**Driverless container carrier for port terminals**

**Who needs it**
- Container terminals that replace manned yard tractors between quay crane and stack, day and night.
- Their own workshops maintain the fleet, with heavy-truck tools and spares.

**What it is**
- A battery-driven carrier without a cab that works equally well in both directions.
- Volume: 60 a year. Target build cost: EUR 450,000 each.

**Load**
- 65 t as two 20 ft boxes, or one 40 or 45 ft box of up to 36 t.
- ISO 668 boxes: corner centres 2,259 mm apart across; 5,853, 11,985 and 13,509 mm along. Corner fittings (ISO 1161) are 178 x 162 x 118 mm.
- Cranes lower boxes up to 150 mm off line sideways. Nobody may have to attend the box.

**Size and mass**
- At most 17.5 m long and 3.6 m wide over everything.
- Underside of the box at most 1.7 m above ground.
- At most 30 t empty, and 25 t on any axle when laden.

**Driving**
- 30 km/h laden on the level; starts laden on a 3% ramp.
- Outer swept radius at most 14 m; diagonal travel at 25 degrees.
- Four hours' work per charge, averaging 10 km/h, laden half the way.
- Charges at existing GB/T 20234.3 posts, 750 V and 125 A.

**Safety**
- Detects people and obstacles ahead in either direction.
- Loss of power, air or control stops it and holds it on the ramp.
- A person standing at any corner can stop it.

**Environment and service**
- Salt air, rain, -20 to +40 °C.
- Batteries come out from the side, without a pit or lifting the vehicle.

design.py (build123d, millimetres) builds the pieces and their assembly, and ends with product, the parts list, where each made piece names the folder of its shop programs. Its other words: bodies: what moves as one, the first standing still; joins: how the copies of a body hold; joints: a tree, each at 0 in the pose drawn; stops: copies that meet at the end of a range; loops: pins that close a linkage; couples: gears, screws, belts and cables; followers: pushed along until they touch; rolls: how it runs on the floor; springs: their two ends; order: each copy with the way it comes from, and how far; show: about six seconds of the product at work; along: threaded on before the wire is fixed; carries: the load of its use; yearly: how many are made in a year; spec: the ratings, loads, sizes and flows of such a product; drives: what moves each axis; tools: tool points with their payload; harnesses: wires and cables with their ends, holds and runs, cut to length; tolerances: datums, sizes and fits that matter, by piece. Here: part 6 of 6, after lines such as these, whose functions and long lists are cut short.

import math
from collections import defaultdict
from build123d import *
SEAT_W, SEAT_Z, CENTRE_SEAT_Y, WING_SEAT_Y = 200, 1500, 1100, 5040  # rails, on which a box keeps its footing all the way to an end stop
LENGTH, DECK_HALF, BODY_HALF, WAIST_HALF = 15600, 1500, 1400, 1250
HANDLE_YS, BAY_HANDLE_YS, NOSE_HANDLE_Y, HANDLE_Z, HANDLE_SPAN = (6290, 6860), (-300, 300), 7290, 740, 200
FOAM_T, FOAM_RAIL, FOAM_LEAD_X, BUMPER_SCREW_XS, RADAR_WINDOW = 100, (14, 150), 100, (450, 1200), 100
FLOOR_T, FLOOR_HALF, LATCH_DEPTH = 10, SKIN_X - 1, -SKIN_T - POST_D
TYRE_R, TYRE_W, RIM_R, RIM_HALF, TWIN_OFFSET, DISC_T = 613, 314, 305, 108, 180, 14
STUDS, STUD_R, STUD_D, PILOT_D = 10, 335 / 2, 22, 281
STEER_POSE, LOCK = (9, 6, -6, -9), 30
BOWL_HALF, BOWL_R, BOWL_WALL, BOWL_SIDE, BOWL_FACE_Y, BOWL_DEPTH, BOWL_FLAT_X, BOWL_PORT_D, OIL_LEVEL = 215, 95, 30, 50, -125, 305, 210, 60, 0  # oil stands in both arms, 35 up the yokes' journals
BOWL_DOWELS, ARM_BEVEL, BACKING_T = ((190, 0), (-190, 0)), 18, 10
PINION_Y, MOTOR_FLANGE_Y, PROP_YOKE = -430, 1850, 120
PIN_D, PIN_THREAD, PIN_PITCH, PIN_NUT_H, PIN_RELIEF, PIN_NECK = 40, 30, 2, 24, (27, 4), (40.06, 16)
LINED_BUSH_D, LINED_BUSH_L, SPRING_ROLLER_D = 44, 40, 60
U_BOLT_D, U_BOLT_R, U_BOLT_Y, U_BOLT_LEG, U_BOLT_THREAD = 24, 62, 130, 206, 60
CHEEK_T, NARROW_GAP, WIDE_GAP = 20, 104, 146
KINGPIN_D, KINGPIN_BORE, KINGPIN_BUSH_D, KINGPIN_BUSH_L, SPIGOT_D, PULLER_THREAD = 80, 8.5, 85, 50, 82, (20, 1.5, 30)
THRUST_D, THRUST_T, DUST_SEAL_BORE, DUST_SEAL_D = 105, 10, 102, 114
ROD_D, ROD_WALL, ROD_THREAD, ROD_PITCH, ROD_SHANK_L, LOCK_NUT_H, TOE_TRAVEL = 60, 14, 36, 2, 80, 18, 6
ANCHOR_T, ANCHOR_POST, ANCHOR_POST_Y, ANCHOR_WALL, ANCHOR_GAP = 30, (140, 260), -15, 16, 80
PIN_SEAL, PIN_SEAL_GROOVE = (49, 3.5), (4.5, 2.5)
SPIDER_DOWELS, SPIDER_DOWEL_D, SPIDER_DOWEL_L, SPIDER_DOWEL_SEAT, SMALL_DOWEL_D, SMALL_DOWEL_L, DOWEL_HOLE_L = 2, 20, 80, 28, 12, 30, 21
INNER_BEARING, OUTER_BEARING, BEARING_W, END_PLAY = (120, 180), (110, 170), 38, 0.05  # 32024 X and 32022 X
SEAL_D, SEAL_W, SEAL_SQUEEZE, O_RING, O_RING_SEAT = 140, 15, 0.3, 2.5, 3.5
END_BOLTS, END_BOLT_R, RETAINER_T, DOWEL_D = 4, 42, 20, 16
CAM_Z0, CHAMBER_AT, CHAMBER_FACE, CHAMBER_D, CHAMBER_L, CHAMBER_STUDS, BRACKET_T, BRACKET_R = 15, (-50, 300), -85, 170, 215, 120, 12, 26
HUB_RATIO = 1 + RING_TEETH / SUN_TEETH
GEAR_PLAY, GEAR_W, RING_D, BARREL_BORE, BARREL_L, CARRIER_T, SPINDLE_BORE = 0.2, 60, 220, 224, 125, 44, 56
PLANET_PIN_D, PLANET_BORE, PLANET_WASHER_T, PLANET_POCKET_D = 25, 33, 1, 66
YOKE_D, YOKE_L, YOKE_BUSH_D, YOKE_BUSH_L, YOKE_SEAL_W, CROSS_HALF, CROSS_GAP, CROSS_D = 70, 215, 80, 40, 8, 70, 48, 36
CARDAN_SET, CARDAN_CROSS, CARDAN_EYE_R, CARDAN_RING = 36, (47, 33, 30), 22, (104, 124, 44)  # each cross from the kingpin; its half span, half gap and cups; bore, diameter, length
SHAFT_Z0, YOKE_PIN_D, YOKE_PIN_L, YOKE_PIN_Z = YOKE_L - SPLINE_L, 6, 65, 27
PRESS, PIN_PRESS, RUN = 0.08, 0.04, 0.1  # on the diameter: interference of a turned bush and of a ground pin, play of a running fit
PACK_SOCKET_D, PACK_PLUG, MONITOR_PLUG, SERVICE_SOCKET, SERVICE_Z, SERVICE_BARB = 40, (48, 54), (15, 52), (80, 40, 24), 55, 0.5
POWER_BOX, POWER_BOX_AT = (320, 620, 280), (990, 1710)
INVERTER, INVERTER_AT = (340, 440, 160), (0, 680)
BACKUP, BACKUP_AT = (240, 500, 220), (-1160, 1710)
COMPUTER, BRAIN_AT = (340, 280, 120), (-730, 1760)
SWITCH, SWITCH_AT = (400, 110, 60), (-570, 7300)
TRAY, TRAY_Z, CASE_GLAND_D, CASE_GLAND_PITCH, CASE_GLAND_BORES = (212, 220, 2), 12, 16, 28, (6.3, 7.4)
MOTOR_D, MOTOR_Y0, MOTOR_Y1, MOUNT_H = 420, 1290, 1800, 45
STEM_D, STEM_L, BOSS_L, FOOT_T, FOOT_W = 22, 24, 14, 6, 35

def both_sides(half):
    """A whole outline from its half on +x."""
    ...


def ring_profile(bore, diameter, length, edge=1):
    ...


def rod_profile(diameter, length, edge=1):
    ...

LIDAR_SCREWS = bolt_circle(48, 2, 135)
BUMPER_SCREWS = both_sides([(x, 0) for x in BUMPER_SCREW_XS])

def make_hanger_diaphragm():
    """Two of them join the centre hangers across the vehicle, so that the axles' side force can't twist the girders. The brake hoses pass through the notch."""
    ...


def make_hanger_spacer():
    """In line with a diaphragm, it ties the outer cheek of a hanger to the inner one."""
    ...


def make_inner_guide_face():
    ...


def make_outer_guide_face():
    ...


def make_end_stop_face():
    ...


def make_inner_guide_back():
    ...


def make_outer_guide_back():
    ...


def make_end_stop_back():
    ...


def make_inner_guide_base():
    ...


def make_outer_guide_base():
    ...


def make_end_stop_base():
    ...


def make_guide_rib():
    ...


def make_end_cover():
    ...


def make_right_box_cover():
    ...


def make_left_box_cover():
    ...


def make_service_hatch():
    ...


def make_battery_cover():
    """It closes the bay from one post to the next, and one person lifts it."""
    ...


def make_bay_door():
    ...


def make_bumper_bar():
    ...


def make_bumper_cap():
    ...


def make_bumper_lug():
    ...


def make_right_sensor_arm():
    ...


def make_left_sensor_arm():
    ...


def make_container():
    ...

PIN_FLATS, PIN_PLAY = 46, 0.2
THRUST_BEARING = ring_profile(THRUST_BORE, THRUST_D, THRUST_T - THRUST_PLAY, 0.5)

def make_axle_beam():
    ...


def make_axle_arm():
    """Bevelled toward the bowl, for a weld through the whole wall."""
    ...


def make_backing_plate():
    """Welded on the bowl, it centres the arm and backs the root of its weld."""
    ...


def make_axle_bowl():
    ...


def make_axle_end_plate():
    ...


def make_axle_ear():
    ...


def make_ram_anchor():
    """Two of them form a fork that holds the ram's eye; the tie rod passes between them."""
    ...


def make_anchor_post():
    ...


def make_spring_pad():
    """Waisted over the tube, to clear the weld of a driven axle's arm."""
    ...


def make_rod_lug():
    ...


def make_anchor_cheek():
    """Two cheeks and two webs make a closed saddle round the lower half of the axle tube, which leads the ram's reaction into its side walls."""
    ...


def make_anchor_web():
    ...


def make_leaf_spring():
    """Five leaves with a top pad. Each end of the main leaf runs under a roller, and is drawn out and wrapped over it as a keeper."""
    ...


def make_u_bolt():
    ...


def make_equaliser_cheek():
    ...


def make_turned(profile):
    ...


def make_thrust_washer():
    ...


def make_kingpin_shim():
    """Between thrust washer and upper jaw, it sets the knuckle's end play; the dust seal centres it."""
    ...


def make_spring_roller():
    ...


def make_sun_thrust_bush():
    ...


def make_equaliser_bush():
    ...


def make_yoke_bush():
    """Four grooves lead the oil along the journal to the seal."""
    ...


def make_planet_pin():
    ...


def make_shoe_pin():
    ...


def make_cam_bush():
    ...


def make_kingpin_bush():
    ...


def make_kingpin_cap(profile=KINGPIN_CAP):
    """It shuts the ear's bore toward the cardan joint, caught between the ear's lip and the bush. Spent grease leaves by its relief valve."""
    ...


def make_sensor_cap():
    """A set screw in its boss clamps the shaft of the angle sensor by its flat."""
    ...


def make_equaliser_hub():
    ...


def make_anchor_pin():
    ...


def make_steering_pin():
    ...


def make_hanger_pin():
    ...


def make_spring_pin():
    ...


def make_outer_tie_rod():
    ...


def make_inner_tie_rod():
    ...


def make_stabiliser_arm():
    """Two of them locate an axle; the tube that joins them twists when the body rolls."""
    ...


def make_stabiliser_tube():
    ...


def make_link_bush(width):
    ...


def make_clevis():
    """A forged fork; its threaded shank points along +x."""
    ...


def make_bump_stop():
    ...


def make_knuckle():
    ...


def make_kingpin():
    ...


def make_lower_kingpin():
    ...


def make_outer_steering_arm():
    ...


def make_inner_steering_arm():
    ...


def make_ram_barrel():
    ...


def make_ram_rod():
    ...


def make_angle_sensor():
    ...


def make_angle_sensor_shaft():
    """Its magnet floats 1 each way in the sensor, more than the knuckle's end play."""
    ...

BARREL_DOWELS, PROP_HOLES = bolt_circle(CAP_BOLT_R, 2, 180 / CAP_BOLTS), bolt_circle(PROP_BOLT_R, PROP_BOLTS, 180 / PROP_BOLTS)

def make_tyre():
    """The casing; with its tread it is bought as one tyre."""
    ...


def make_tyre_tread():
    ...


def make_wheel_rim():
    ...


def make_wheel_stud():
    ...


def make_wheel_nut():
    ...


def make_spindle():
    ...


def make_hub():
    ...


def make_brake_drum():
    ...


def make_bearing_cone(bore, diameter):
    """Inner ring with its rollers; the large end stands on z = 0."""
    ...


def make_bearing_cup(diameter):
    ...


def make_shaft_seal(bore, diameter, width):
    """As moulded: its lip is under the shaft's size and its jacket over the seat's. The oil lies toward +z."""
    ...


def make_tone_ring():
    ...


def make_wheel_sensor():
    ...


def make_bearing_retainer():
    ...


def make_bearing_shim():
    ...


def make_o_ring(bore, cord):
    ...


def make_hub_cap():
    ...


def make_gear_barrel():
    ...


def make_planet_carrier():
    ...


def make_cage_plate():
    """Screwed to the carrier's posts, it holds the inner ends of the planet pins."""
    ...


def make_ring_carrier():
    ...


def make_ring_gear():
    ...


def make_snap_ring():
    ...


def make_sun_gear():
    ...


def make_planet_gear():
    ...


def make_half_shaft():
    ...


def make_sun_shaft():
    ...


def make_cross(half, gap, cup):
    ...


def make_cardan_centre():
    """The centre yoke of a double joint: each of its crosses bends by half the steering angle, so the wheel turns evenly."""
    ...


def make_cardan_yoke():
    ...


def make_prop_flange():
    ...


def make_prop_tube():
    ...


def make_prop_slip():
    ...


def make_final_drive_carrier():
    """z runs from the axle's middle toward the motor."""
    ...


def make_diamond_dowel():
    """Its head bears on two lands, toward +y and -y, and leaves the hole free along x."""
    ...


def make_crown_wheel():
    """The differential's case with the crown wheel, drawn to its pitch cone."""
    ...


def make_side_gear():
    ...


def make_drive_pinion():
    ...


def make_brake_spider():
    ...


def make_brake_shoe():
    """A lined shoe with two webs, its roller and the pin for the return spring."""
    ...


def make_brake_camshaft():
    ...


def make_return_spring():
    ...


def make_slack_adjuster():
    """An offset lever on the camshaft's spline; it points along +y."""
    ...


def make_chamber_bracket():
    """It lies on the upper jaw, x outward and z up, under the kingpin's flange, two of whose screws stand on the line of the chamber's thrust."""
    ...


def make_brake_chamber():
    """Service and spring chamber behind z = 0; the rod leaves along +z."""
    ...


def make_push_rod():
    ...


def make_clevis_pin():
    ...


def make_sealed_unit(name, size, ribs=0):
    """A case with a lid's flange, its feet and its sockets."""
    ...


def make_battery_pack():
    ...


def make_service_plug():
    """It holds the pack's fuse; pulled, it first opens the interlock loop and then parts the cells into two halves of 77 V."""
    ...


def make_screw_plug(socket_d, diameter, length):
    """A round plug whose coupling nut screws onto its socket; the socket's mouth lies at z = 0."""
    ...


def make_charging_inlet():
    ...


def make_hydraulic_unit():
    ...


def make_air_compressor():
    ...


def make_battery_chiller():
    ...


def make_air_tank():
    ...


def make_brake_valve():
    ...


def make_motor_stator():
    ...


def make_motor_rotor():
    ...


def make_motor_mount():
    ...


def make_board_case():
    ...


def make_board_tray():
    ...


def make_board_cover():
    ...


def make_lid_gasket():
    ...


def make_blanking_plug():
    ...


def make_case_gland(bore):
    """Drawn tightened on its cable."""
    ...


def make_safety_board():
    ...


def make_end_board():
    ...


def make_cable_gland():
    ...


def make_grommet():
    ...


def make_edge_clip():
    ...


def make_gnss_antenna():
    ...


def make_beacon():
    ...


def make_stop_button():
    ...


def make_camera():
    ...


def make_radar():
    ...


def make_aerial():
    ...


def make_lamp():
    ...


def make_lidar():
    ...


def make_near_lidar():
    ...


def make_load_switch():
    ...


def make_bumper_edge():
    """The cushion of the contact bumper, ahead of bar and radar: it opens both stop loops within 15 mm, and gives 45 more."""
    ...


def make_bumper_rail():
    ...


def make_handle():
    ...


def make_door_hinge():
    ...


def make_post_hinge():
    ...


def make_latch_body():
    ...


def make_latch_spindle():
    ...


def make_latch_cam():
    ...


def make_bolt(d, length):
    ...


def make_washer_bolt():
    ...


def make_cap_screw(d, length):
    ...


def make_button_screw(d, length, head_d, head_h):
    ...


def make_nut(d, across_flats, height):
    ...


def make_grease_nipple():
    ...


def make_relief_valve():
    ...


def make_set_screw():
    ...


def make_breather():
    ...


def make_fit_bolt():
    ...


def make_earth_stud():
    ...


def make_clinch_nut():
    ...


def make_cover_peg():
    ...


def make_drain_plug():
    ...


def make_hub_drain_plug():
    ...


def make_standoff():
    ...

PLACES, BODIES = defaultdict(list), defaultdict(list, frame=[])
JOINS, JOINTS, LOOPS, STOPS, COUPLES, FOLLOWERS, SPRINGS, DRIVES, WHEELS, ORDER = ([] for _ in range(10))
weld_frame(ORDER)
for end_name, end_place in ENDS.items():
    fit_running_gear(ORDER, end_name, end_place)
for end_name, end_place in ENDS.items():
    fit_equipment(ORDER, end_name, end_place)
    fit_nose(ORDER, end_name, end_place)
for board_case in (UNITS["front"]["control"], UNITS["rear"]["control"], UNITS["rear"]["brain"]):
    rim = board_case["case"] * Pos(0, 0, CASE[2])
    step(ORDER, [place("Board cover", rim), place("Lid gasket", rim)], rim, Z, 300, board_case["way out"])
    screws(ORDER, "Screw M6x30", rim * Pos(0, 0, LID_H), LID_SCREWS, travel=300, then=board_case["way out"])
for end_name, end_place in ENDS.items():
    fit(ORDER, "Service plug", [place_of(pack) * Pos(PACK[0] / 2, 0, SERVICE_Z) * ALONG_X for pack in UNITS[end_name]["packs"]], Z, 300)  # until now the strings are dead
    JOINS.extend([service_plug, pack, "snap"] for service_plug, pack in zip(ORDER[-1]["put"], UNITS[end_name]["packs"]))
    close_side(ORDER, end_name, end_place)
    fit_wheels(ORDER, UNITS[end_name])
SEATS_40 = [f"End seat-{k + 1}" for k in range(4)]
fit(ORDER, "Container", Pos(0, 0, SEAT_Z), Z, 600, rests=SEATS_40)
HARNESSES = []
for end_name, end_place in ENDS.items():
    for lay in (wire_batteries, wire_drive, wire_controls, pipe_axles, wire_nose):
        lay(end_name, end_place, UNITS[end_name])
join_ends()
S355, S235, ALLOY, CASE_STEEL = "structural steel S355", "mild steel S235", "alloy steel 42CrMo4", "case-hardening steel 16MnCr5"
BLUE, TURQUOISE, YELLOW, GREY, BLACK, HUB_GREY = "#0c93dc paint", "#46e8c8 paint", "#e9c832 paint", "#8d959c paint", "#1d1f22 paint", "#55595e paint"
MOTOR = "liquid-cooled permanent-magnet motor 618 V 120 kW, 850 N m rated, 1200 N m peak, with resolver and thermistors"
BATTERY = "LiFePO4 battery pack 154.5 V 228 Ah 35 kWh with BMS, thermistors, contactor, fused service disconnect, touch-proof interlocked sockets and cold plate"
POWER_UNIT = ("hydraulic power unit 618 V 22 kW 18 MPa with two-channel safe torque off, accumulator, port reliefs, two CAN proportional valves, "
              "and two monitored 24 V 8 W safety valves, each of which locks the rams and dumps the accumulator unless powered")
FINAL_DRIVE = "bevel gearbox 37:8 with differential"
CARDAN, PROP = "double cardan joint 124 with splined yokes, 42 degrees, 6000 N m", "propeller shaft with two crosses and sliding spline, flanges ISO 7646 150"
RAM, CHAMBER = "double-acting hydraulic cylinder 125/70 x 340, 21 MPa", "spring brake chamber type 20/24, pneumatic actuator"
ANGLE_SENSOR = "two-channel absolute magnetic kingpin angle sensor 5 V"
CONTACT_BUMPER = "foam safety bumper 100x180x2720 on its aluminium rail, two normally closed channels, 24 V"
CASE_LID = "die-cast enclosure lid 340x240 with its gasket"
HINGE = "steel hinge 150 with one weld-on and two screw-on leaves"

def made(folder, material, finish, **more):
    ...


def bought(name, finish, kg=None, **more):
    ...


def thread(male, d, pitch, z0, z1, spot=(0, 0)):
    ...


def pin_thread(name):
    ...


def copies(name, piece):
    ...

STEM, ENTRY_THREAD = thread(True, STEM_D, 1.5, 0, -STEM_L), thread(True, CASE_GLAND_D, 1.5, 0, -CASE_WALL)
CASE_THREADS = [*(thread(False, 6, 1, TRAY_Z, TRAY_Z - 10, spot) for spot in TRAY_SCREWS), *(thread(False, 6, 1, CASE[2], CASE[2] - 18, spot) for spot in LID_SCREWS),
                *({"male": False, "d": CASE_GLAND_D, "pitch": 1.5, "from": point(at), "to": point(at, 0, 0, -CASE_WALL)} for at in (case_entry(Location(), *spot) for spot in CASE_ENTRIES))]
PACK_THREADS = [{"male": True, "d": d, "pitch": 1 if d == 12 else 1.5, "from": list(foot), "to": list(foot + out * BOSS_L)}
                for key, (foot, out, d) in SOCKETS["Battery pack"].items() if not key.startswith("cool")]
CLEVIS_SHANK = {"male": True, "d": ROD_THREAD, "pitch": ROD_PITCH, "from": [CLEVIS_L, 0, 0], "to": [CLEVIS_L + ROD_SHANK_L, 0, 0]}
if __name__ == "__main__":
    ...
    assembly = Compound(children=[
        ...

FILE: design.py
        *copies("Hanger diaphragm", make_hanger_diaphragm()),  # Hanger diaphragm
        *copies("Hanger spacer", make_hanger_spacer()),  # Hanger spacer
        *copies("End stop face", make_end_stop_face()),  # End stop face
        *copies("End stop back", make_end_stop_back()),  # End stop back
        *copies("End stop base", make_end_stop_base()),  # End stop base
        *copies("Outer guide face", make_outer_guide_face()),  # Outer guide face
        *copies("Outer guide back", make_outer_guide_back()),  # Outer guide back
        *copies("Outer guide base", make_outer_guide_base()),  # Outer guide base
        *copies("Inner guide face", make_inner_guide_face()),  # Inner guide face
        *copies("Inner guide back", make_inner_guide_back()),  # Inner guide back
        *copies("Inner guide base", make_inner_guide_base()),  # Inner guide base
        *copies("Guide rib", make_guide_rib()),  # Guide rib
        *copies("End cover", make_end_cover()),  # End cover
        *copies("Right box cover", make_right_box_cover()),  # Right box cover
        *copies("Left box cover", make_left_box_cover()),  # Left box cover
        *copies("Battery cover", make_battery_cover()),  # Battery cover
        *copies("Bay door", make_bay_door()),  # Bay door
        *copies("Right sensor arm", make_right_sensor_arm()),  # Right sensor arm
        *copies("Left sensor arm", make_left_sensor_arm()),  # Left sensor arm
        *copies("Service hatch", make_service_hatch()),  # Service hatch
        *copies("Board tray", make_board_tray()),  # Board tray
        *copies("Bumper bar", make_bumper_bar()),  # Bumper bar
        *copies("Bumper cap", make_bumper_cap()),  # Bumper cap
        *copies("Bumper lug", make_bumper_lug()),  # Bumper lug
        *copies("Axle beam", make_axle_beam()),  # Axle beam
        *copies("Axle arm", make_axle_arm()),  # Axle arm
        *copies("Backing plate", make_backing_plate()),  # Backing plate
        *copies("Axle end plate", make_axle_end_plate()),  # Axle end plate
        *copies("Axle ear", make_axle_ear()),  # Axle ear
        *copies("Ram anchor", make_ram_anchor()),  # Ram anchor
        *copies("Anchor post", make_anchor_post()),  # Anchor post
        *copies("Anchor cheek", make_anchor_cheek()),  # Anchor cheek
        *copies("Anchor web", make_anchor_web()),  # Anchor web
        *copies("Spring pad", make_spring_pad()),  # Spring pad
        *copies("Rod lug", make_rod_lug()),  # Rod lug
        *copies("Equaliser cheek", make_equaliser_cheek()),  # Equaliser cheek
        *copies("Equaliser hub", make_equaliser_hub()),  # Equaliser hub
        *copies("Stabiliser arm", make_stabiliser_arm()),  # Stabiliser arm
        *copies("Stabiliser tube", make_stabiliser_tube()),  # Stabiliser tube
        *copies("Inner tie rod", make_inner_tie_rod()),  # Inner tie rod
        *copies("Outer tie rod", make_outer_tie_rod()),  # Outer tie rod
        *copies("Inner steering arm", make_inner_steering_arm()),  # Inner steering arm
        *copies("Outer steering arm", make_outer_steering_arm()),  # Outer steering arm
        *copies("Brake spider", make_brake_spider()),  # Brake spider
        *copies("Chamber bracket", make_chamber_bracket()),  # Chamber bracket
        *copies("Axle bowl", make_axle_bowl()),  # Axle bowl
        *copies("Knuckle", make_knuckle()),  # Knuckle
        *copies("Hub", make_hub()),  # Hub
        *copies("Brake drum", make_brake_drum()),  # Brake drum
        *copies("Hub cap", make_hub_cap()),  # Hub cap
        *copies("Gear barrel", make_gear_barrel()),  # Gear barrel
        *copies("Planet carrier", make_planet_carrier()),  # Planet carrier
        *copies("Bearing retainer", make_bearing_retainer()),  # Bearing retainer
        *copies("Cage plate", make_cage_plate()),  # Cage plate
        *copies("Bearing shim", make_bearing_shim()),  # Bearing shim
        *copies("Kingpin shim", make_kingpin_shim()),  # Kingpin shim
        *copies("Tone ring", make_tone_ring()),  # Tone ring
        *copies("Spindle", make_spindle()),  # Spindle
        *copies("Kingpin", make_kingpin()),  # Kingpin
        *copies("Lower kingpin", make_lower_kingpin()),  # Lower kingpin
        *copies("Kingpin cap", make_kingpin_cap()),  # Kingpin cap
        *copies("Sensor cap", make_sensor_cap()),  # Sensor cap
        *copies("Half shaft", make_half_shaft()),  # Half shaft
        *copies("Sun shaft", make_sun_shaft()),  # Sun shaft
        *copies("Brake camshaft", make_brake_camshaft()),  # Brake camshaft
        *copies("Ring carrier", make_ring_carrier()),  # Ring carrier
        *copies("Ring gear", make_ring_gear()),  # Ring gear
        *copies("Shoe pin", make_shoe_pin()),  # Shoe pin
        *copies("Sun gear", make_sun_gear()),  # Sun gear
        *copies("Planet gear", make_planet_gear()),  # Planet gear
        *copies("Planet pin", make_planet_pin()),  # Planet pin
        *copies("Spring roller", make_spring_roller()),  # Spring roller
        *copies("Spring pin", make_spring_pin()),  # Spring pin
        *copies("Hanger pin", make_hanger_pin()),  # Hanger pin
        *copies("Steering pin", make_steering_pin()),  # Steering pin
        *copies("Anchor pin", make_anchor_pin()),  # Anchor pin
        *copies("Yoke bush", make_yoke_bush()),  # Yoke bush
        *copies("Cam bush", make_cam_bush()),  # Cam bush
        *copies("Equaliser bush", make_equaliser_bush()),  # Equaliser bush
        *copies("Sun thrust bush", make_sun_thrust_bush()),  # Sun thrust bush
        *copies("Thrust washer", make_thrust_washer()),  # Thrust washer
        *copies("Return spring", make_return_spring()),  # Return spring
        *copies("End board", make_end_board()),  # End board
        *copies("Safety board", make_safety_board()),  # Safety board
        *copies("Container", make_container()),  # Container
        *copies("Tyre", make_tyre()),  # Tyre
        *copies("Tyre tread", make_tyre_tread()),  # Tyre tread
        *copies("Wheel rim", make_wheel_rim()),  # Wheel rim
        *copies("Wheel stud", make_wheel_stud()),  # Wheel stud
        *copies("Wheel nut", make_wheel_nut()),  # Wheel nut
        *copies("Inner bearing cone", make_bearing_cone(*INNER_BEARING)),  # Inner bearing cone
        *copies("Inner bearing cup", make_bearing_cup(INNER_BEARING[1])),  # Inner bearing cup
        *copies("Outer bearing cone", make_bearing_cone(*OUTER_BEARING)),  # Outer bearing cone
        *copies("Outer bearing cup", make_bearing_cup(OUTER_BEARING[1])),  # Outer bearing cup
        *copies("Needle bearing", make_turned(ring_profile(PLANET_PIN_D + 0.05, PLANET_BORE + PIN_PRESS, GEAR_W, 0.5))),  # Needle bearing
        *copies("Hub seal", make_shaft_seal(SEAL_D, INNER_BEARING[1], SEAL_W)),  # Hub seal
        *copies("Yoke seal", make_shaft_seal(YOKE_D, YOKE_BUSH_D, YOKE_SEAL_W)),  # Yoke seal
        *copies("O-ring", make_o_ring(BARREL_BORE, O_RING)),  # O-ring
        *copies("Pin seal", make_o_ring(*PIN_SEAL)),  # Pin seal
        *copies("Planet washer", make_turned(ring_profile(PLANET_PIN_D + RUN, 42, PLANET_WASHER_T, 0.1))),  # Planet washer
        *copies("Lined bush", make_turned(ring_profile(PIN_D, LINED_BUSH_D + PRESS, LINED_BUSH_L, 0.5))),  # Lined bush
        *copies("Kingpin bush", make_kingpin_bush()),  # Kingpin bush

        *copies("Thrust bearing", make_turned(THRUST_BEARING)),  # Thrust bearing
        *copies("Dust seal", make_turned(ring_profile(DUST_SEAL_BORE, DUST_SEAL_D, THRUST_T + 2 * SEAL_SQUEEZE, 1.5))),  # Dust seal
        *copies("Dowel", make_turned(rod_profile(DOWEL_D + 0.02, 2 * RETAINER_T, 1.5))),  # Dowel
        *copies("Spider dowel", make_turned(rod_profile(SPIDER_DOWEL_D + 0.02, SPIDER_DOWEL_L, 1.5))),  # Spider dowel
        *copies("Small dowel", make_turned(rod_profile(SMALL_DOWEL_D + 0.02, SMALL_DOWEL_L))),  # Small dowel
        *copies("Diamond dowel", make_diamond_dowel()),  # Diamond dowel
        *copies("Yoke pin", make_turned(ring_profile(YOKE_PIN_D / 2, YOKE_PIN_D + PIN_PRESS, YOKE_PIN_L, 0.4))),  # Yoke pin
        *copies("Snap ring", make_snap_ring()),  # Snap ring
        *copies("Fit bolt", make_fit_bolt()),  # Fit bolt
        *copies("Breather", make_breather()),  # Breather
        *copies("Earth stud", make_earth_stud()),  # Earth stud
        *copies("Nut M16", make_nut(16, 24, 16)),  # Nut M16
        *copies("Nut M24", make_nut(24, 36, 24)),  # Nut M24
        *copies("Wheel sensor", make_wheel_sensor()),  # Wheel sensor
        *copies("Brake shoe", make_brake_shoe()),  # Brake shoe
        *copies("Slack adjuster", make_slack_adjuster()),  # Slack adjuster
        *copies("Brake chamber", make_brake_chamber()),  # Brake chamber
        *copies("Push rod", make_push_rod()),  # Push rod
        *copies("Clevis pin", make_clevis_pin()),  # Clevis pin
        *copies("Cardan yoke", make_cardan_yoke()),  # Cardan yoke
        *copies("Cardan cross", make_cross(*CARDAN_CROSS)),  # Cardan cross
        *copies("Cardan centre", make_cardan_centre()),  # Cardan centre
        *copies("Prop flange", make_prop_flange()),  # Prop flange
        *copies("Prop cross", make_cross(CROSS_HALF, CROSS_GAP, CROSS_D)),  # Prop cross
        *copies("Prop tube", make_prop_tube()),  # Prop tube
        *copies("Prop slip", make_prop_slip()),  # Prop slip
        *copies("Final drive carrier", make_final_drive_carrier()),  # Final drive carrier
        *copies("Crown wheel", make_crown_wheel()),  # Crown wheel
        *copies("Side gear", make_side_gear()),  # Side gear
        *copies("Drive pinion", make_drive_pinion()),  # Drive pinion
        *copies("Motor stator", make_motor_stator()),  # Motor stator
        *copies("Motor rotor", make_motor_rotor()),  # Motor rotor
        *copies("Motor mount", make_motor_mount()),  # Motor mount
        *copies("Ram barrel", make_ram_barrel()),  # Ram barrel
        *copies("Ram rod", make_ram_rod()),  # Ram rod
        *copies("Right-hand rod end", make_clevis()),  # Right-hand rod end
        *copies("Left-hand rod end", make_clevis()),  # Left-hand rod end
        *copies("Right-hand lock nut", make_nut(ROD_THREAD, 55, LOCK_NUT_H)),  # Right-hand lock nut
        *copies("Left-hand lock nut", make_nut(ROD_THREAD, 55, LOCK_NUT_H)),  # Left-hand lock nut
        *copies("Short link bush", make_link_bush(ANCHOR_GAP - 1)),  # Short link bush
        *copies("Long link bush", make_link_bush(WIDE_GAP - 1)),  # Long link bush
        *copies("Leaf spring", make_leaf_spring()),  # Leaf spring
        *copies("U-bolt", make_u_bolt()),  # U-bolt
        *copies("Bump stop", make_bump_stop()),  # Bump stop
        *copies("Angle sensor", make_angle_sensor()),  # Angle sensor
        *copies("Angle sensor shaft", make_angle_sensor_shaft()),  # Angle sensor shaft
        *copies("Battery pack", make_battery_pack()),  # Battery pack
        *copies("Pack plug", make_screw_plug(PACK_SOCKET_D, *PACK_PLUG)),  # Pack plug
        *copies("Monitor plug", make_screw_plug(12, *MONITOR_PLUG)),  # Monitor plug
        *copies("Loop plug", make_screw_plug(12, *MONITOR_PLUG)),  # Loop plug
        *copies("Service plug", make_service_plug()),  # Service plug
        *copies("Power box", make_sealed_unit("Power box", POWER_BOX)),  # Power box
        *copies("Inverter", make_sealed_unit("Inverter", INVERTER, 6)),  # Inverter
        *copies("Backup battery", make_sealed_unit("Backup battery", BACKUP)),  # Backup battery
        *copies("Driving computer", make_sealed_unit("Driving computer", COMPUTER, 9)),  # Driving computer
        *copies("Sensor switch", make_sealed_unit("Sensor switch", SWITCH)),  # Sensor switch
        *copies("Charging inlet", make_charging_inlet()),  # Charging inlet
        *copies("Hydraulic unit", make_hydraulic_unit()),  # Hydraulic unit
        *copies("Air compressor", make_air_compressor()),  # Air compressor
        *copies("Battery chiller", make_battery_chiller()),  # Battery chiller
        *copies("Air tank", make_air_tank()),  # Air tank
        *copies("Brake valve", make_brake_valve()),  # Brake valve
        *copies("GNSS antenna", make_gnss_antenna()),  # GNSS antenna
        *copies("Beacon", make_beacon()),  # Beacon
        *copies("Stop button", make_stop_button()),  # Stop button
        *copies("Camera", make_camera()),  # Camera
        *copies("Radar", make_radar()),  # Radar
        *copies("Radio aerial", make_aerial()),  # Radio aerial
        *copies("Lidar", make_lidar()),  # Lidar
        *copies("Near lidar", make_near_lidar()),  # Near lidar
        *copies("Amber lamp", make_lamp()),  # Amber lamp
        *copies("Red lamp", make_lamp()),  # Red lamp
        *copies("Load switch", make_load_switch()),  # Load switch
        *copies("Bumper edge", make_bumper_edge()),  # Bumper edge
        *copies("Bumper rail", make_bumper_rail()),  # Bumper rail
        *copies("Cable gland", make_cable_gland()),  # Cable gland
        *copies("Edge clip", make_edge_clip()),  # Edge clip
        *copies("Grommet", make_grommet()),  # Grommet
        *copies("Board case", make_board_case()),  # Board case
        *copies("Board cover", make_board_cover()),  # Board cover
        *copies("Lid gasket", make_lid_gasket()),  # Lid gasket
        *copies("Small case gland", make_case_gland(CASE_GLAND_BORES[0])),  # Small case gland
        *copies("Large case gland", make_case_gland(CASE_GLAND_BORES[1])),  # Large case gland
        *copies("Blanking plug", make_blanking_plug()),  # Blanking plug
        *copies("Handle", make_handle()),  # Handle
        *copies("Cover peg", make_cover_peg()),  # Cover peg
        *copies("Door hinge", make_door_hinge()),  # Door hinge
        *copies("Post hinge", make_post_hinge()),  # Post hinge
        *copies("Latch body", make_latch_body()),  # Latch body
        *copies("Latch spindle", make_latch_spindle()),  # Latch spindle
        *copies("Latch cam", make_latch_cam()),  # Latch cam
        *copies("Pin nut", make_nut(PIN_THREAD, PIN_FLATS, PIN_NUT_H)),  # Pin nut
        *copies("Stem nut", make_nut(STEM_D, 27, 5)),  # Stem nut
        *copies("Washer bolt", make_washer_bolt()),  # Washer bolt
        *copies("Thrust plug", make_bolt(20, 33)),  # Thrust plug
        *copies("Drain plug", make_drain_plug()),  # Drain plug
        *copies("Hub drain plug", make_hub_drain_plug()),  # Hub drain plug
        *copies("Kingpin plug", make_drain_plug()),  # Kingpin plug
        *copies("Grease nipple", make_grease_nipple()),  # Grease nipple
        *copies("Relief valve", make_relief_valve()),  # Relief valve
        *copies("Bolt M8x20", make_bolt(8, 20)),  # Bolt M8x20
        *copies("Bolt M10x16", make_bolt(10, 16)),  # Bolt M10x16
        *copies("Bolt M10x35", make_bolt(10, 35)),  # Bolt M10x35
        *copies("Bolt M12x30", make_bolt(12, 30)),  # Bolt M12x30
        *copies("Bolt M20x40", make_bolt(20, 40)),  # Bolt M20x40
        *copies("Bolt M20x45", make_bolt(20, 45)),  # Bolt M20x45
        *copies("Screw M6x30", make_cap_screw(6, 30)),  # Screw M6x30
        *copies("Screw M10x30", make_cap_screw(10, 30)),  # Screw M10x30
        *copies("Screw M12x45", make_cap_screw(12, 45)),  # Screw M12x45
        *copies("Barrel screw", make_cap_screw(10, 160)),  # Barrel screw
        *copies("Spindle screw", make_cap_screw(16, 90)),  # Spindle screw
        *copies("Screw M16x60", make_cap_screw(16, 60)),  # Screw M16x60
        *copies("Set screw", make_set_screw()),  # Set screw
        *copies("Screw M8x12", make_button_screw(8, 12, 14, 4.4)),  # Screw M8x12
        *copies("Screw M8x16", make_button_screw(8, 16, 14, 4.4)),  # Screw M8x16
        *copies("Screw M6x10", make_button_screw(6, 10, 10.5, 3.3)),  # Screw M6x10
        *copies("Screw M3x6", make_button_screw(3, 6, 5.7, 1.65)),  # Screw M3x6
        *copies("Clinch nut", make_clinch_nut()),  # Clinch nut
        *copies("Standoff", make_standoff()),  # Standoff
    ])

product = {
    "name": "Autonomous container carrier",
    "yearly": 60,
    "pieces": {
        "Girder web": made("girder_web", S355, BLUE),
        "Top flange": made("top_flange", S355, BLUE),
        "Bottom flange": made("bottom_flange", S355, BLUE),
        "Cross member": made("cross_member", S355, BLUE),
        "Bolster": made("bolster", S355, BLUE),
        "Bolster web": made("bolster_web", S355, BLUE),
        "Cable rung": made("cable_rung", S355, BLUE),
        "Tie bracket": made("tie_bracket", S355, BLUE),
        "Nose rail": made("nose_rail", S355, BLUE),
        "End beam": made("end_beam", S355, BLUE),
        "Outrigger": made("outrigger", S355, BLUE),
        "Outrigger web": made("outrigger_web", S355, BLUE),
        "Wing rib": made("wing_rib", S355, BLUE),
        "Web stiffener": made("web_stiffener", S355, BLUE),
        "Guide pad": made("guide_pad", S355, BLUE),
        "Right wing": made("right_wing", S355, BLUE),
        "Left wing": made("left_wing", S355, BLUE),
        "Centre deck": made("centre_deck", S355, BLUE),
        "End deck": made("end_deck", S355, BLUE),
        "End seat": made("end_seat", S355, BLUE),
        "Wing seat": made("wing_seat", S355, BLUE),
        "Centre seat": made("centre_seat", S355, BLUE),
        "Switch shelf": made("switch_shelf", S355, BLUE),
        "Centre stringer": made("centre_stringer", S355, BLUE),
        "Wing stringer": made("wing_stringer", S355, BLUE),
        "End stringer": made("end_stringer", S355, BLUE),
        "Hanger post": made("hanger_post", S355, BLUE),
        "Corner post": made("corner_post", S355, BLUE),
        "Bay post": made("bay_post", S355, BLUE),
        "Door post": made("door_post", S355, BLUE),
        "Box post": made("box_post", S355, BLUE),
        "Floor beam": made("floor_beam", S355, BLUE),
        "Bay floor": made("bay_floor", S355, BLUE),
        "End floor": made("end_floor", S355, BLUE),
        "Battery shelf": made("battery_shelf", S355, BLUE),
        "Pack hook": made("pack_hook", S355, BLUE),
        "Bay roof": made("bay_roof", S355, BLUE),
        "Bay wall": made("bay_wall", S355, BLUE),
        "Bay sill": made("bay_sill", S355, BLUE),
        "End sill": made("end_sill", S355, BLUE),
        "Bulkhead": made("bulkhead", S355, BLUE),
        "Nose plate": made("nose_plate", S355, BLUE),
        "Spring hanger": made("spring_hanger", S355, BLUE),
        "Centre hanger": made("centre_hanger", S355, BLUE),
        "Hanger diaphragm": made("hanger_diaphragm", S355, BLUE),
        "Hanger spacer": made("hanger_spacer", S355, BLUE),
        "End stop face": made("end_stop_face", S355, TURQUOISE),
        "End stop back": made("end_stop_back", S355, TURQUOISE),
        "End stop base": made("end_stop_base", S355, TURQUOISE),
        "Outer guide face": made("outer_guide_face", S355, TURQUOISE),
        "Outer guide back": made("outer_guide_back", S355, TURQUOISE),
        "Outer guide base": made("outer_guide_base", S355, TURQUOISE),
        "Inner guide face": made("inner_guide_face", S355, TURQUOISE),
        "Inner guide back": made("inner_guide_back", S355, TURQUOISE),
        "Inner guide base": made("inner_guide_base", S355, TURQUOISE),
        "Guide rib": made("guide_rib", S355, TURQUOISE),
        "End cover": made("end_cover", S235, BLUE),
        "Right box cover": made("right_box_cover", S235, BLUE),
        "Left box cover": made("left_box_cover", S235, BLUE),
        "Battery cover": made("battery_cover", S235, BLUE),
        "Bay door": made("bay_door", S235, BLUE),
        "Right sensor arm": made("right_sensor_arm", S235, BLUE),
        "Left sensor arm": made("left_sensor_arm", S235, BLUE),
        "Service hatch": made("service_hatch", S235, GREY),
        "Board tray": made("board_tray", S235, "zinc steel"),
        "Bumper bar": made("bumper_bar", S355, BLACK),
        "Bumper cap": made("bumper_cap", S355, BLACK),
        "Bumper lug": made("bumper_lug", S355, BLACK),
        "Axle beam": made("axle_beam", S355, BLACK),
        "Axle arm": made("axle_arm", S355, BLACK),
        "Backing plate": made("backing_plate", S355, BLACK),
        "Axle end plate": made("axle_end_plate", S355, BLACK),
        "Axle ear": made("axle_ear", S355, BLACK),
        "Ram anchor": made("ram_anchor", S355, BLACK),
        "Anchor post": made("anchor_post", S355, BLACK),
        "Anchor cheek": made("anchor_cheek", S355, BLACK),
        "Anchor web": made("anchor_web", S355, BLACK),
        "Spring pad": made("spring_pad", S355, BLACK),
        "Rod lug": made("rod_lug", S355, BLACK),
        "Equaliser cheek": made("equaliser_cheek", S355, BLACK),
        "Equaliser hub": made("equaliser_hub", S355, BLACK),
        "Stabiliser arm": made("stabiliser_arm", S355, BLACK),
        "Stabiliser tube": made("stabiliser_tube", S355, BLACK),
        "Inner tie rod": made("inner_tie_rod", S355, BLACK),
        "Outer tie rod": made("outer_tie_rod", S355, BLACK),
        "Inner steering arm": made("inner_steering_arm", ALLOY, BLACK),
        "Outer steering arm": made("outer_steering_arm", ALLOY, BLACK),
        "Brake spider": made("brake_spider", S355, BLACK),
        "Chamber bracket": made("chamber_bracket", S355, BLACK),
        "Axle bowl": made("axle_bowl", "cast steel", BLACK),
        "Knuckle": made("knuckle", ALLOY, BLACK),
        "Hub": made("hub", "ductile iron", HUB_GREY),
        "Brake drum": made("brake_drum", "cast iron", BLACK),
        "Hub cap": made("hub_cap", S355, HUB_GREY),
        "Gear barrel": made("gear_barrel", S355, HUB_GREY),
        "Planet carrier": made("planet_carrier", S355, HUB_GREY),
        "Bearing retainer": made("bearing_retainer", S355, "steel"),
        "Cage plate": made("cage_plate", S355, "steel"),
        "Bearing shim": made("bearing_shim", "steel DC01", "steel"),
        "Kingpin shim": made("kingpin_shim", "steel DC01", "steel"),
        "Tone ring": made("tone_ring", S235, "zinc steel"),
        "Spindle": made("spindle", ALLOY, "steel"),
        "Kingpin": made("kingpin", ALLOY, "steel"),
        "Lower kingpin": made("lower_kingpin", ALLOY, "steel"),
        "Kingpin cap": made("kingpin_cap", S355, "zinc steel"),
        "Sensor cap": made("sensor_cap", S355, "zinc steel"),
        "Half shaft": made("half_shaft", ALLOY, "steel"),
        "Sun shaft": made("sun_shaft", ALLOY, "steel"),
        "Brake camshaft": made("brake_camshaft", ALLOY, "steel"),
        "Ring carrier": made("ring_carrier", ALLOY, "steel"),
        "Ring gear": made("ring_gear", ALLOY, "steel"),
        "Shoe pin": made("shoe_pin", ALLOY, "steel"),
        "Sun gear": made("sun_gear", CASE_STEEL, "steel"),
        "Planet gear": made("planet_gear", CASE_STEEL, "steel"),
        "Planet pin": made("planet_pin", CASE_STEEL, "steel"),
        "Spring roller": made("spring_roller", CASE_STEEL, "steel"),
        "Spring pin": made("spring_pin", ALLOY, "chrome", threads=[pin_thread("Spring pin")]),
        "Hanger pin": made("hanger_pin", ALLOY, "chrome", threads=[pin_thread("Hanger pin")]),
        "Steering pin": made("steering_pin", ALLOY, "chrome", threads=[pin_thread("Steering pin")]),
        "Anchor pin": made("anchor_pin", ALLOY, "chrome", threads=[pin_thread("Anchor pin")]),
        "Yoke bush": made("yoke_bush", "phosphor bronze", "bronze"),
        "Cam bush": made("cam_bush", "phosphor bronze", "bronze"),
        "Equaliser bush": made("equaliser_bush", "phosphor bronze", "bronze"),
        "Sun thrust bush": made("sun_thrust_bush", "phosphor bronze", "bronze"),
        "Thrust washer": made("thrust_washer", "phosphor bronze", "bronze"),
        "Return spring": made("return_spring", "spring steel", "steel"),
        "End board": made("end_board", "FR4", "green plastic"),
        "Safety board": made("safety_board", "FR4", "green plastic"),
        "Container": bought("ISO 668 1AAA 40 ft high-cube container", "#dcd8c8 paint", 3900, prop=True),
        "Tyre": bought("port tyre 12.00R24 with tube and flap", "black rubber", 55, material="rubber"),
        "Tyre tread": bought("port tyre 12.00R24 with tube and flap", "black rubber", 27, material="rubber"),
        "Wheel rim": bought("steel disc wheel 8.5-24, 10 x 335, pilot 281", HUB_GREY, 64),
        "Wheel stud": bought("knurled wheel stud M22x1.5x104", "blackened steel", threads=[thread(True, STUD_D, 1.5, 25, 104)]),
        "Wheel nut": bought("flanged wheel nut M22x1.5", "zinc steel", threads=[thread(False, STUD_D, 1.5, 0, 27)]),
        "Inner bearing cone": bought("tapered roller bearing 32024 X", "steel", 2.2),
        "Inner bearing cup": bought("tapered roller bearing 32024 X", "steel", 1.1),
        "Outer bearing cone": bought("tapered roller bearing 32022 X", "steel", 2),
        "Outer bearing cup": bought("tapered roller bearing 32022 X", "steel", 1),
        "Needle bearing": bought("pair of drawn cup needle bearings TA2530, 25x33x60 together", "steel", 0.1),
        "Hub seal": bought("radial shaft seal 140x180x15 NBR", "black rubber", 0.25, material="rubber NBR"),
        "Yoke seal": bought("radial shaft seal 70x80x8 NBR", "black rubber", 0.02, material="rubber NBR"),
        "O-ring": bought("O-ring 224x2.5 NBR", "black rubber", material="rubber NBR"),
        "Pin seal": bought("O-ring 49x3.5 NBR", "black rubber", material="rubber NBR"),
        "Planet washer": bought("hardened thrust washer AS2542, 25x42x1", "steel"),
        "Lined bush": bought("steel-backed PTFE bush 40x44x40", "zinc steel"),
        "Kingpin bush": bought("steel-backed POM bush with grease pockets 80x85x50, 70 MPa swivelling", "zinc steel"),
        "Thrust bearing": bought("needle thrust bearing AXK 80105 between two hardened washers, 80x105x10, static 320 kN", "steel", 0.25),
        "Dust seal": bought("double-lip face seal 102x114x10 NBR, stretched onto 105", "black rubber", material="rubber NBR"),
        "Dowel": bought("hardened dowel pin ISO 8734, 16m6 x 40", "steel"),
        "Spider dowel": bought("hardened dowel pin with pulling thread ISO 8735, 20m6 x 80", "steel"),
        "Small dowel": bought("hardened dowel pin ISO 8734, 12m6 x 30", "steel"),
        "Diamond dowel": bought("hardened diamond locating pin 12 x 30, shank m6, head g6", "steel"),
        "Yoke pin": bought("coiled spring pin ISO 8748, 6 x 65", "blackened steel"),
        "Snap ring": bought("internal circlip of flat spring wire for a 202 groove, 3 thick", "blackened steel", flexible=True),
        "Fit bolt": bought("fit bolt DIN 610 M20x85, class 10.9", "blackened steel", threads=[thread(True, 20, 2.5, -57.5, -85)]),
        "Breather": bought("axle breather M10", "zinc steel", threads=[thread(True, 10, 1.5, 0, -12)]),
        "Earth stud": bought("earth stud M10 to M8 with toothed washer and lock nut", "zinc steel", threads=[thread(True, 10, 1.5, 0, -FLOOR_T)]),
        "Nut M16": bought("all-metal lock nut M16", "zinc steel", threads=[thread(False, 16, 2, 0, 16)]),
        "Nut M24": bought("all-metal lock nut M24", "zinc steel", threads=[thread(False, 24, 3, 0, 24)]),
        "Wheel sensor": bought("inductive wheel speed sensor 16 mm with clamping sleeve", "stainless steel", 0.12),
        "Brake shoe": bought("S-cam brake shoe 410x180 with 12 mm lining and roller", "#8a3b22 paint", 8.5),
        "Slack adjuster": bought("offset automatic slack adjuster, 21 splines", "zinc steel"),
        "Brake chamber": bought(CHAMBER, BLACK, 8, threads=[thread(True, 16, 2, 0, 30, spot) for spot in both_sides([(CHAMBER_STUDS / 2, 0)])]),
        "Push rod": bought(CHAMBER, "zinc steel", 0.9),
        "Clevis pin": bought("grooved clevis pin 12x32", "zinc steel"),
        "Cardan yoke": bought(CARDAN, "blackened steel"),
        "Cardan cross": bought(CARDAN, "steel"),
        "Cardan centre": bought(CARDAN, "blackened steel"),
        "Prop flange": bought(PROP, BLACK),
        "Prop cross": bought(PROP, "steel"),
        "Prop tube": bought(PROP, BLACK, 11),
        "Prop slip": bought(PROP, BLACK),
        "Final drive carrier": bought(FINAL_DRIVE, BLACK, 52),
        "Crown wheel": bought(FINAL_DRIVE, "steel", 48),
        "Side gear": bought(FINAL_DRIVE, "steel"),
        "Drive pinion": bought(FINAL_DRIVE, "steel", threads=[thread(False, 12, 1.75, -PINION_Y, -PINION_Y - 18, spot) for spot in PROP_HOLES]),
        "Motor stator": bought(MOTOR, "aluminium", 215),
        "Motor rotor": bought(MOTOR, "steel", 85, threads=[{"male": False, "d": 12, "pitch": 1.75, "from": [x, MOTOR_FLANGE_Y, z], "to": [x, MOTOR_FLANGE_Y - 18, z]}
                                                        for x, z in PROP_HOLES]),
        "Motor mount": bought("rubber bobbin mount 70x45 M10 male-female", "black rubber", 0.4, threads=[thread(True, 10, 1.5, 0, -FLOOR_T - 2), thread(False, 10, 1.5, MOUNT_H, MOUNT_H - 18)]),
        "Ram barrel": bought(RAM, BLACK),
        "Ram rod": bought(RAM, "chrome"),
        "Right-hand rod end": bought("forged clevis, 40 bore, shank M36x2", BLACK, threads=[CLEVIS_SHANK]),
        "Left-hand rod end": bought("forged clevis, 40 bore, shank M36x2 left-hand", BLACK, threads=[CLEVIS_SHANK]),
        "Right-hand lock nut": bought("thin nut ISO 8675 M36x2", "zinc steel", threads=[thread(False, ROD_THREAD, ROD_PITCH, 0, LOCK_NUT_H)]),
        "Left-hand lock nut": bought("thin nut ISO 8675 M36x2 left-hand", "zinc steel", threads=[thread(False, ROD_THREAD, ROD_PITCH, 0, LOCK_NUT_H)]),
        "Short link bush": bought("rubber-mounted link bush 40x70 with PTFE-lined sleeve, 79 long", BLACK),
        "Long link bush": bought("rubber-mounted link bush 40x70 with PTFE-lined sleeve, 145 long", BLACK),
        "Leaf spring": bought("slipper leaf spring, 5 leaves 100x30, span 1000, 16 t", BLACK),
        "U-bolt": bought("leaf spring U-bolt M24, 124 centres, class 10.9", "zinc steel",
                         threads=[thread(True, U_BOLT_D, 3, U_BOLT_THREAD - U_BOLT_LEG, -U_BOLT_LEG, spot) for spot in both_sides([(U_BOLT_R, 0)])]),
        "Bump stop": bought("rubber bump stop 100 with stud M12", "black rubber", 0.8, material="rubber", threads=[thread(True, 12, 1.75, 0, 16)]),
        "Angle sensor": bought(ANGLE_SENSOR, "black plastic", 0.1, threads=[thread(True, *PULLER_THREAD[:2], 0, -10)]),
        "Angle sensor shaft": bought(ANGLE_SENSOR, "stainless steel"),
        "Battery pack": bought(BATTERY, "#30343a paint", 225, threads=PACK_THREADS),
        "Pack plug": bought("touch-proof single-pole plug M40, 1000 V 250 A, 95 mm2, keyed by pole, with interlock bridge, IP67", "#e8661a plastic", 0.2,
                            threads=[thread(False, PACK_SOCKET_D, 1.5, 0, 2 - BOSS_L)]),
        "Monitor plug": bought("screened M12 plug, 8 pins, IP67", "black plastic", 0.02, threads=[thread(False, 12, 1, 0, 2 - BOSS_L)]),
        "Loop plug": bought("M12 terminating plug, 120 ohm, with interlock bridge", "black plastic", 0.02, threads=[thread(False, 12, 1, 0, 2 - BOSS_L)]),
        "Service plug": bought("manual service disconnect plug 1000 V with 315 A fuse and interlock bridge, IP67", "#e8661a plastic", 0.45, material="PA6"),
        "Power box": bought("distribution box 750 V 400 A with service disconnect, fuses, precharge, contactors, insulation monitor, interlock loop, "
                            "GB/T 27930 charge controller with drive-away lock, and fused 24 V 3 kW converter", "aluminium", 48),
        "Inverter": bought("traction inverter 750 V 350 A with safe torque off", "aluminium", 28),
        "Backup battery": bought("sealed lead battery 24 V 100 Ah with terminal fuse", "black plastic", 62),
        "Driving computer": bought("fanless driving computer 24 V 150 W with inertial unit", "#30343a paint", 9),
        "Sensor switch": bought("12-port M12 PoE Ethernet switch 24 V 100 W", "aluminium", 2.5),
        "Charging inlet": bought("DC charging inlet GB/T 20234.3 750 V 125 A, nine contacts and pin thermistors, on its pedestal", "#30343a plastic", 9),
        "Hydraulic unit": bought(POWER_UNIT, "#3a4048 paint", 320),
        "Air compressor": bought("air compressor 618 V 4 kW 10 bar with dryer and protection valve", "aluminium", 95),
        "Battery chiller": bought("cooling unit 618 V with two circuits: 8 kW chiller for the packs and 25 kW radiator for the drives, with guarded fans and two pumps", "aluminium", 140),
        "Air tank": bought("steel air tank 28 l 12.5 bar on saddles", BLACK, 18),
        "Brake valve": bought("electronic brake modulator 24 V 38 W, four channels, with two parking dump valves in series that vent the spring chambers unless powered", "aluminium", 8),
        "GNSS antenna": bought("RTK satellite antenna with receiver, PoE 3 W", "white plastic", 0.5, threads=[STEM]),
        "Beacon": bought("LED status beacon 24 V 5 W", "white plastic", 0.35, threads=[STEM]),
        "Stop button": bought("emergency stop button 22 mm, two NC contacts, 24 V", "red plastic", 0.08, threads=[STEM]),
        "Camera": bought("wide-angle camera, PoE 3 W", "black plastic", 0.2, threads=[STEM]),
        "Radar": bought("77 GHz radar 24 V 4 W, CAN", "light grey plastic", 0.15, threads=[STEM]),
        "Radio aerial": bought("5G radio with aerial, PoE 8 W", "#1c3450 plastic", 0.6, threads=[STEM]),
        "Lidar": bought("32-line lidar, PoE 12 W", "#7fb4d8 paint", 1.1, threads=[thread(False, 6, 1, 0, 16, spot) for spot in LIDAR_SCREWS]),
        "Near lidar": bought("hemispherical near-field lidar, PoE 12 W", "#1c4f86 plastic", 0.9),
        "Amber lamp": bought("round LED lamp 24 V 4 W, amber, in its rubber grommet", "#e8822a plastic", 0.25, material="rubber EPDM"),
        "Red lamp": bought("round LED lamp 24 V 4 W, red, in its rubber grommet", "#a3162a plastic", 0.25, material="rubber EPDM"),
        "Load switch": bought("inductive proximity switch 80x80x40 for flush mounting in steel, 24 V PNP, range 50, IP68, M12 socket", "black plastic", 0.4),
        "Bumper edge": bought(CONTACT_BUMPER, YELLOW, 5, material="PU foam"),
        "Bumper rail": bought(CONTACT_BUMPER, "aluminium", 6, threads=[{"male": False, "d": 10, "pitch": 1.5, "from": [x, 0, z], "to": [x, FOAM_RAIL[0], z]} for x, z in BUMPER_SCREWS]),
        "Cable gland": bought("cable gland M22x1.5 with three-hole seal", "black plastic", 0.02, threads=[thread(True, STEM_D, 1.5, 0, -10)]),
        "Edge clip": bought("spring steel edge clip for a 5 mm cable", "blackened steel"),
        "Grommet": bought("rubber grommet for a 22 mm hole", "black rubber", material="rubber EPDM"),

        "Board case": bought("die-cast aluminium enclosure IP67 340x240x90 with foot flanges, 14 entries M16x1.5", GREY, 3.2, material="aluminium", threads=CASE_THREADS),
        "Board cover": bought(CASE_LID, GREY, 1.1, material="aluminium"),
        "Lid gasket": bought(CASE_LID, "black rubber", material="rubber EPDM"),
        "Small case gland": bought("cable gland IP68 M16x1.5 for 3 to 7 mm, with O-ring", "black plastic", 0.01, threads=[ENTRY_THREAD]),
        "Large case gland": bought("cable gland IP68 M16x1.5 for 5 to 10 mm, with O-ring", "black plastic", 0.01, threads=[ENTRY_THREAD]),
        "Blanking plug": bought("blanking plug IP68 M16x1.5 with O-ring", "black plastic", 0.004, threads=[ENTRY_THREAD]),
        "Handle": bought("bow handle 200, tapped M8", "aluminium", 0.2, threads=[thread(False, 8, 1.25, 0, 15, (0, hand * HANDLE_SPAN / 2)) for hand in (1, -1)]),
        "Cover peg": bought("slotted shoulder screw DIN 923 M8x4", "zinc steel", threads=[thread(True, 8, 1.25, 0, -11)]),
        "Door hinge": bought(HINGE, BLUE),
        "Post hinge": bought(HINGE, BLUE),
        "Latch body": bought("quarter-turn latch with T handle", "chrome", threads=[STEM]),
        "Latch spindle": bought("quarter-turn latch with T handle", "chrome", threads=[thread(False, 6, 1, LATCH_DEPTH - 4, LATCH_DEPTH + 8)]),
        "Latch cam": bought("latch cam 62, square 9", "zinc steel"),
        "Pin nut": bought("all-metal lock nut M30x2", "zinc steel", threads=[thread(False, PIN_THREAD, PIN_PITCH, 0, PIN_NUT_H)]),
        "Stem nut": bought("panel nut M22x1.5", "zinc steel", threads=[thread(False, STEM_D, 1.5, 0, 5)]),
        "Washer bolt": bought("hexagon bolt M10x22 with captive washer 54", "zinc steel", threads=[thread(True, 10, 1.5, 0, -18)]),
        "Thrust plug": bought("sealing screw plug M20x1.5 with hardened tip", "zinc steel", threads=[thread(True, 20, 1.5, 0, -30)]),
        "Drain plug": bought("magnetic socket plug M20x1.5", "zinc steel", threads=[thread(True, 20, 1.5, 0, -14)]),
        "Hub drain plug": bought("magnetic screw plug DIN 908 M20x1.5 with a sealing ring in its collar", "zinc steel", threads=[thread(True, 20, 1.5, 0, -14)]),
        "Kingpin plug": bought("socket plug M20x1.5", "zinc steel", threads=[thread(True, 20, 1.5, 0, -14)]),
        "Grease nipple": bought("grease nipple M10", "zinc steel", threads=[thread(True, 10, 1.5, 0, -7)]),
        "Relief valve": bought("grease relief fitting M10, opens at 5 bar", "zinc steel", threads=[thread(True, 10, 1.5, 0, -10)]),
        "Bolt M8x20": {"bought": "ISO4017 M8x20"},
        "Bolt M10x16": {"bought": "ISO4017 M10x16"},
        "Bolt M10x35": {"bought": "ISO4017 M10x35"},
        "Bolt M12x30": {"bought": "ISO4017 M12x30"},
        "Bolt M20x40": {"bought": "ISO4017 M20x40"},
        "Bolt M20x45": {"bought": "ISO4017 M20x45"},
        "Screw M6x30": {"bought": "ISO4762 M6x30"},
        "Screw M10x30": {"bought": "ISO4762 M10x30"},
        "Screw M12x45": {"bought": "ISO4762 M12x45"},
        "Barrel screw": {"bought": "ISO4762 M10x160"},
        "Spindle screw": {"bought": "ISO4762 M16x90"},
        "Screw M16x60": {"bought": "ISO4762 M16x60"},
        "Set screw": {"bought": "ISO4026 M5x10"},
        "Screw M8x12": {"bought": "ISO7380 M8x12"},
        "Screw M8x16": {"bought": "ISO7380 M8x16"},
        "Screw M6x10": {"bought": "ISO7380 M6x10"},
        "Screw M3x6": {"bought": "ISO7380 M3x6"},
        "Clinch nut": {"bought": "CLINCH M6"},
        "Standoff": {"bought": "STANDOFF M3x12"},
    },
    "bodies": dict(BODIES),
    "joins": JOINS,
    "joints": JOINTS,
    "loops": LOOPS,
    "stops": STOPS,
    "couples": COUPLES,
    "followers": FOLLOWERS,
    "springs": SPRINGS,
    "drives": DRIVES,
    "rolls": {"along": [0, -1, 0], "wheels": WHEELS},
    "harnesses": HARNESSES,
    "order": ORDER,
    "tolerances": {
        "Axle bowl": {"datums": [[0, BOWL_HALF - BOWL_WALL / 2, 0]], "features": [{"at": [x, y, DOWEL_HOLE_L / 2], "size": "H7", "position": 0.08} for x, y in BOWL_DOWELS]},
        "together": [["Planet carrier", "Cage plate"], ["Planet carrier", "Gear barrel"], ["Gear barrel", "Hub"],  # marked, and kept as sets
                     ["Spindle", "Brake spider"], ["Spindle", "Ring carrier"], ["Knuckle", "Spindle"], ["Knuckle", "Brake spider"]],
    },
    "tools": [{"on": "Centre seat-1", "at": [0, 0, SEAT_Z], "payload_kg": 65000}],
    "carries": [{"on": SEATS_40 + ["Centre seat-1", "Centre seat-2"], "newtons": 638000}],  # two laden 20 ft boxes
    "spec": {"size": [None, LENGTH, None], "grams": 25000000, "volts": 618},
    "show": [
        {"move": {f"steer {k + 1}": -pose for k, pose in enumerate(STEER_POSE)}, "seconds": 0.5},
        {"move": {"roll": round(2 * math.tau * TYRE_R / HUB_RATIO)}, "seconds": 2.5},
        {"move": {f"steer {k + 1}": angle - pose for k, (angle, pose) in enumerate(zip((-LOCK, -21, 21, LOCK), STEER_POSE))}, "seconds": 1.25},
        {"move": {f"steer {k + 1}": 25 - pose for k, pose in enumerate(STEER_POSE)}, "seconds": 1.25},
    ],
}
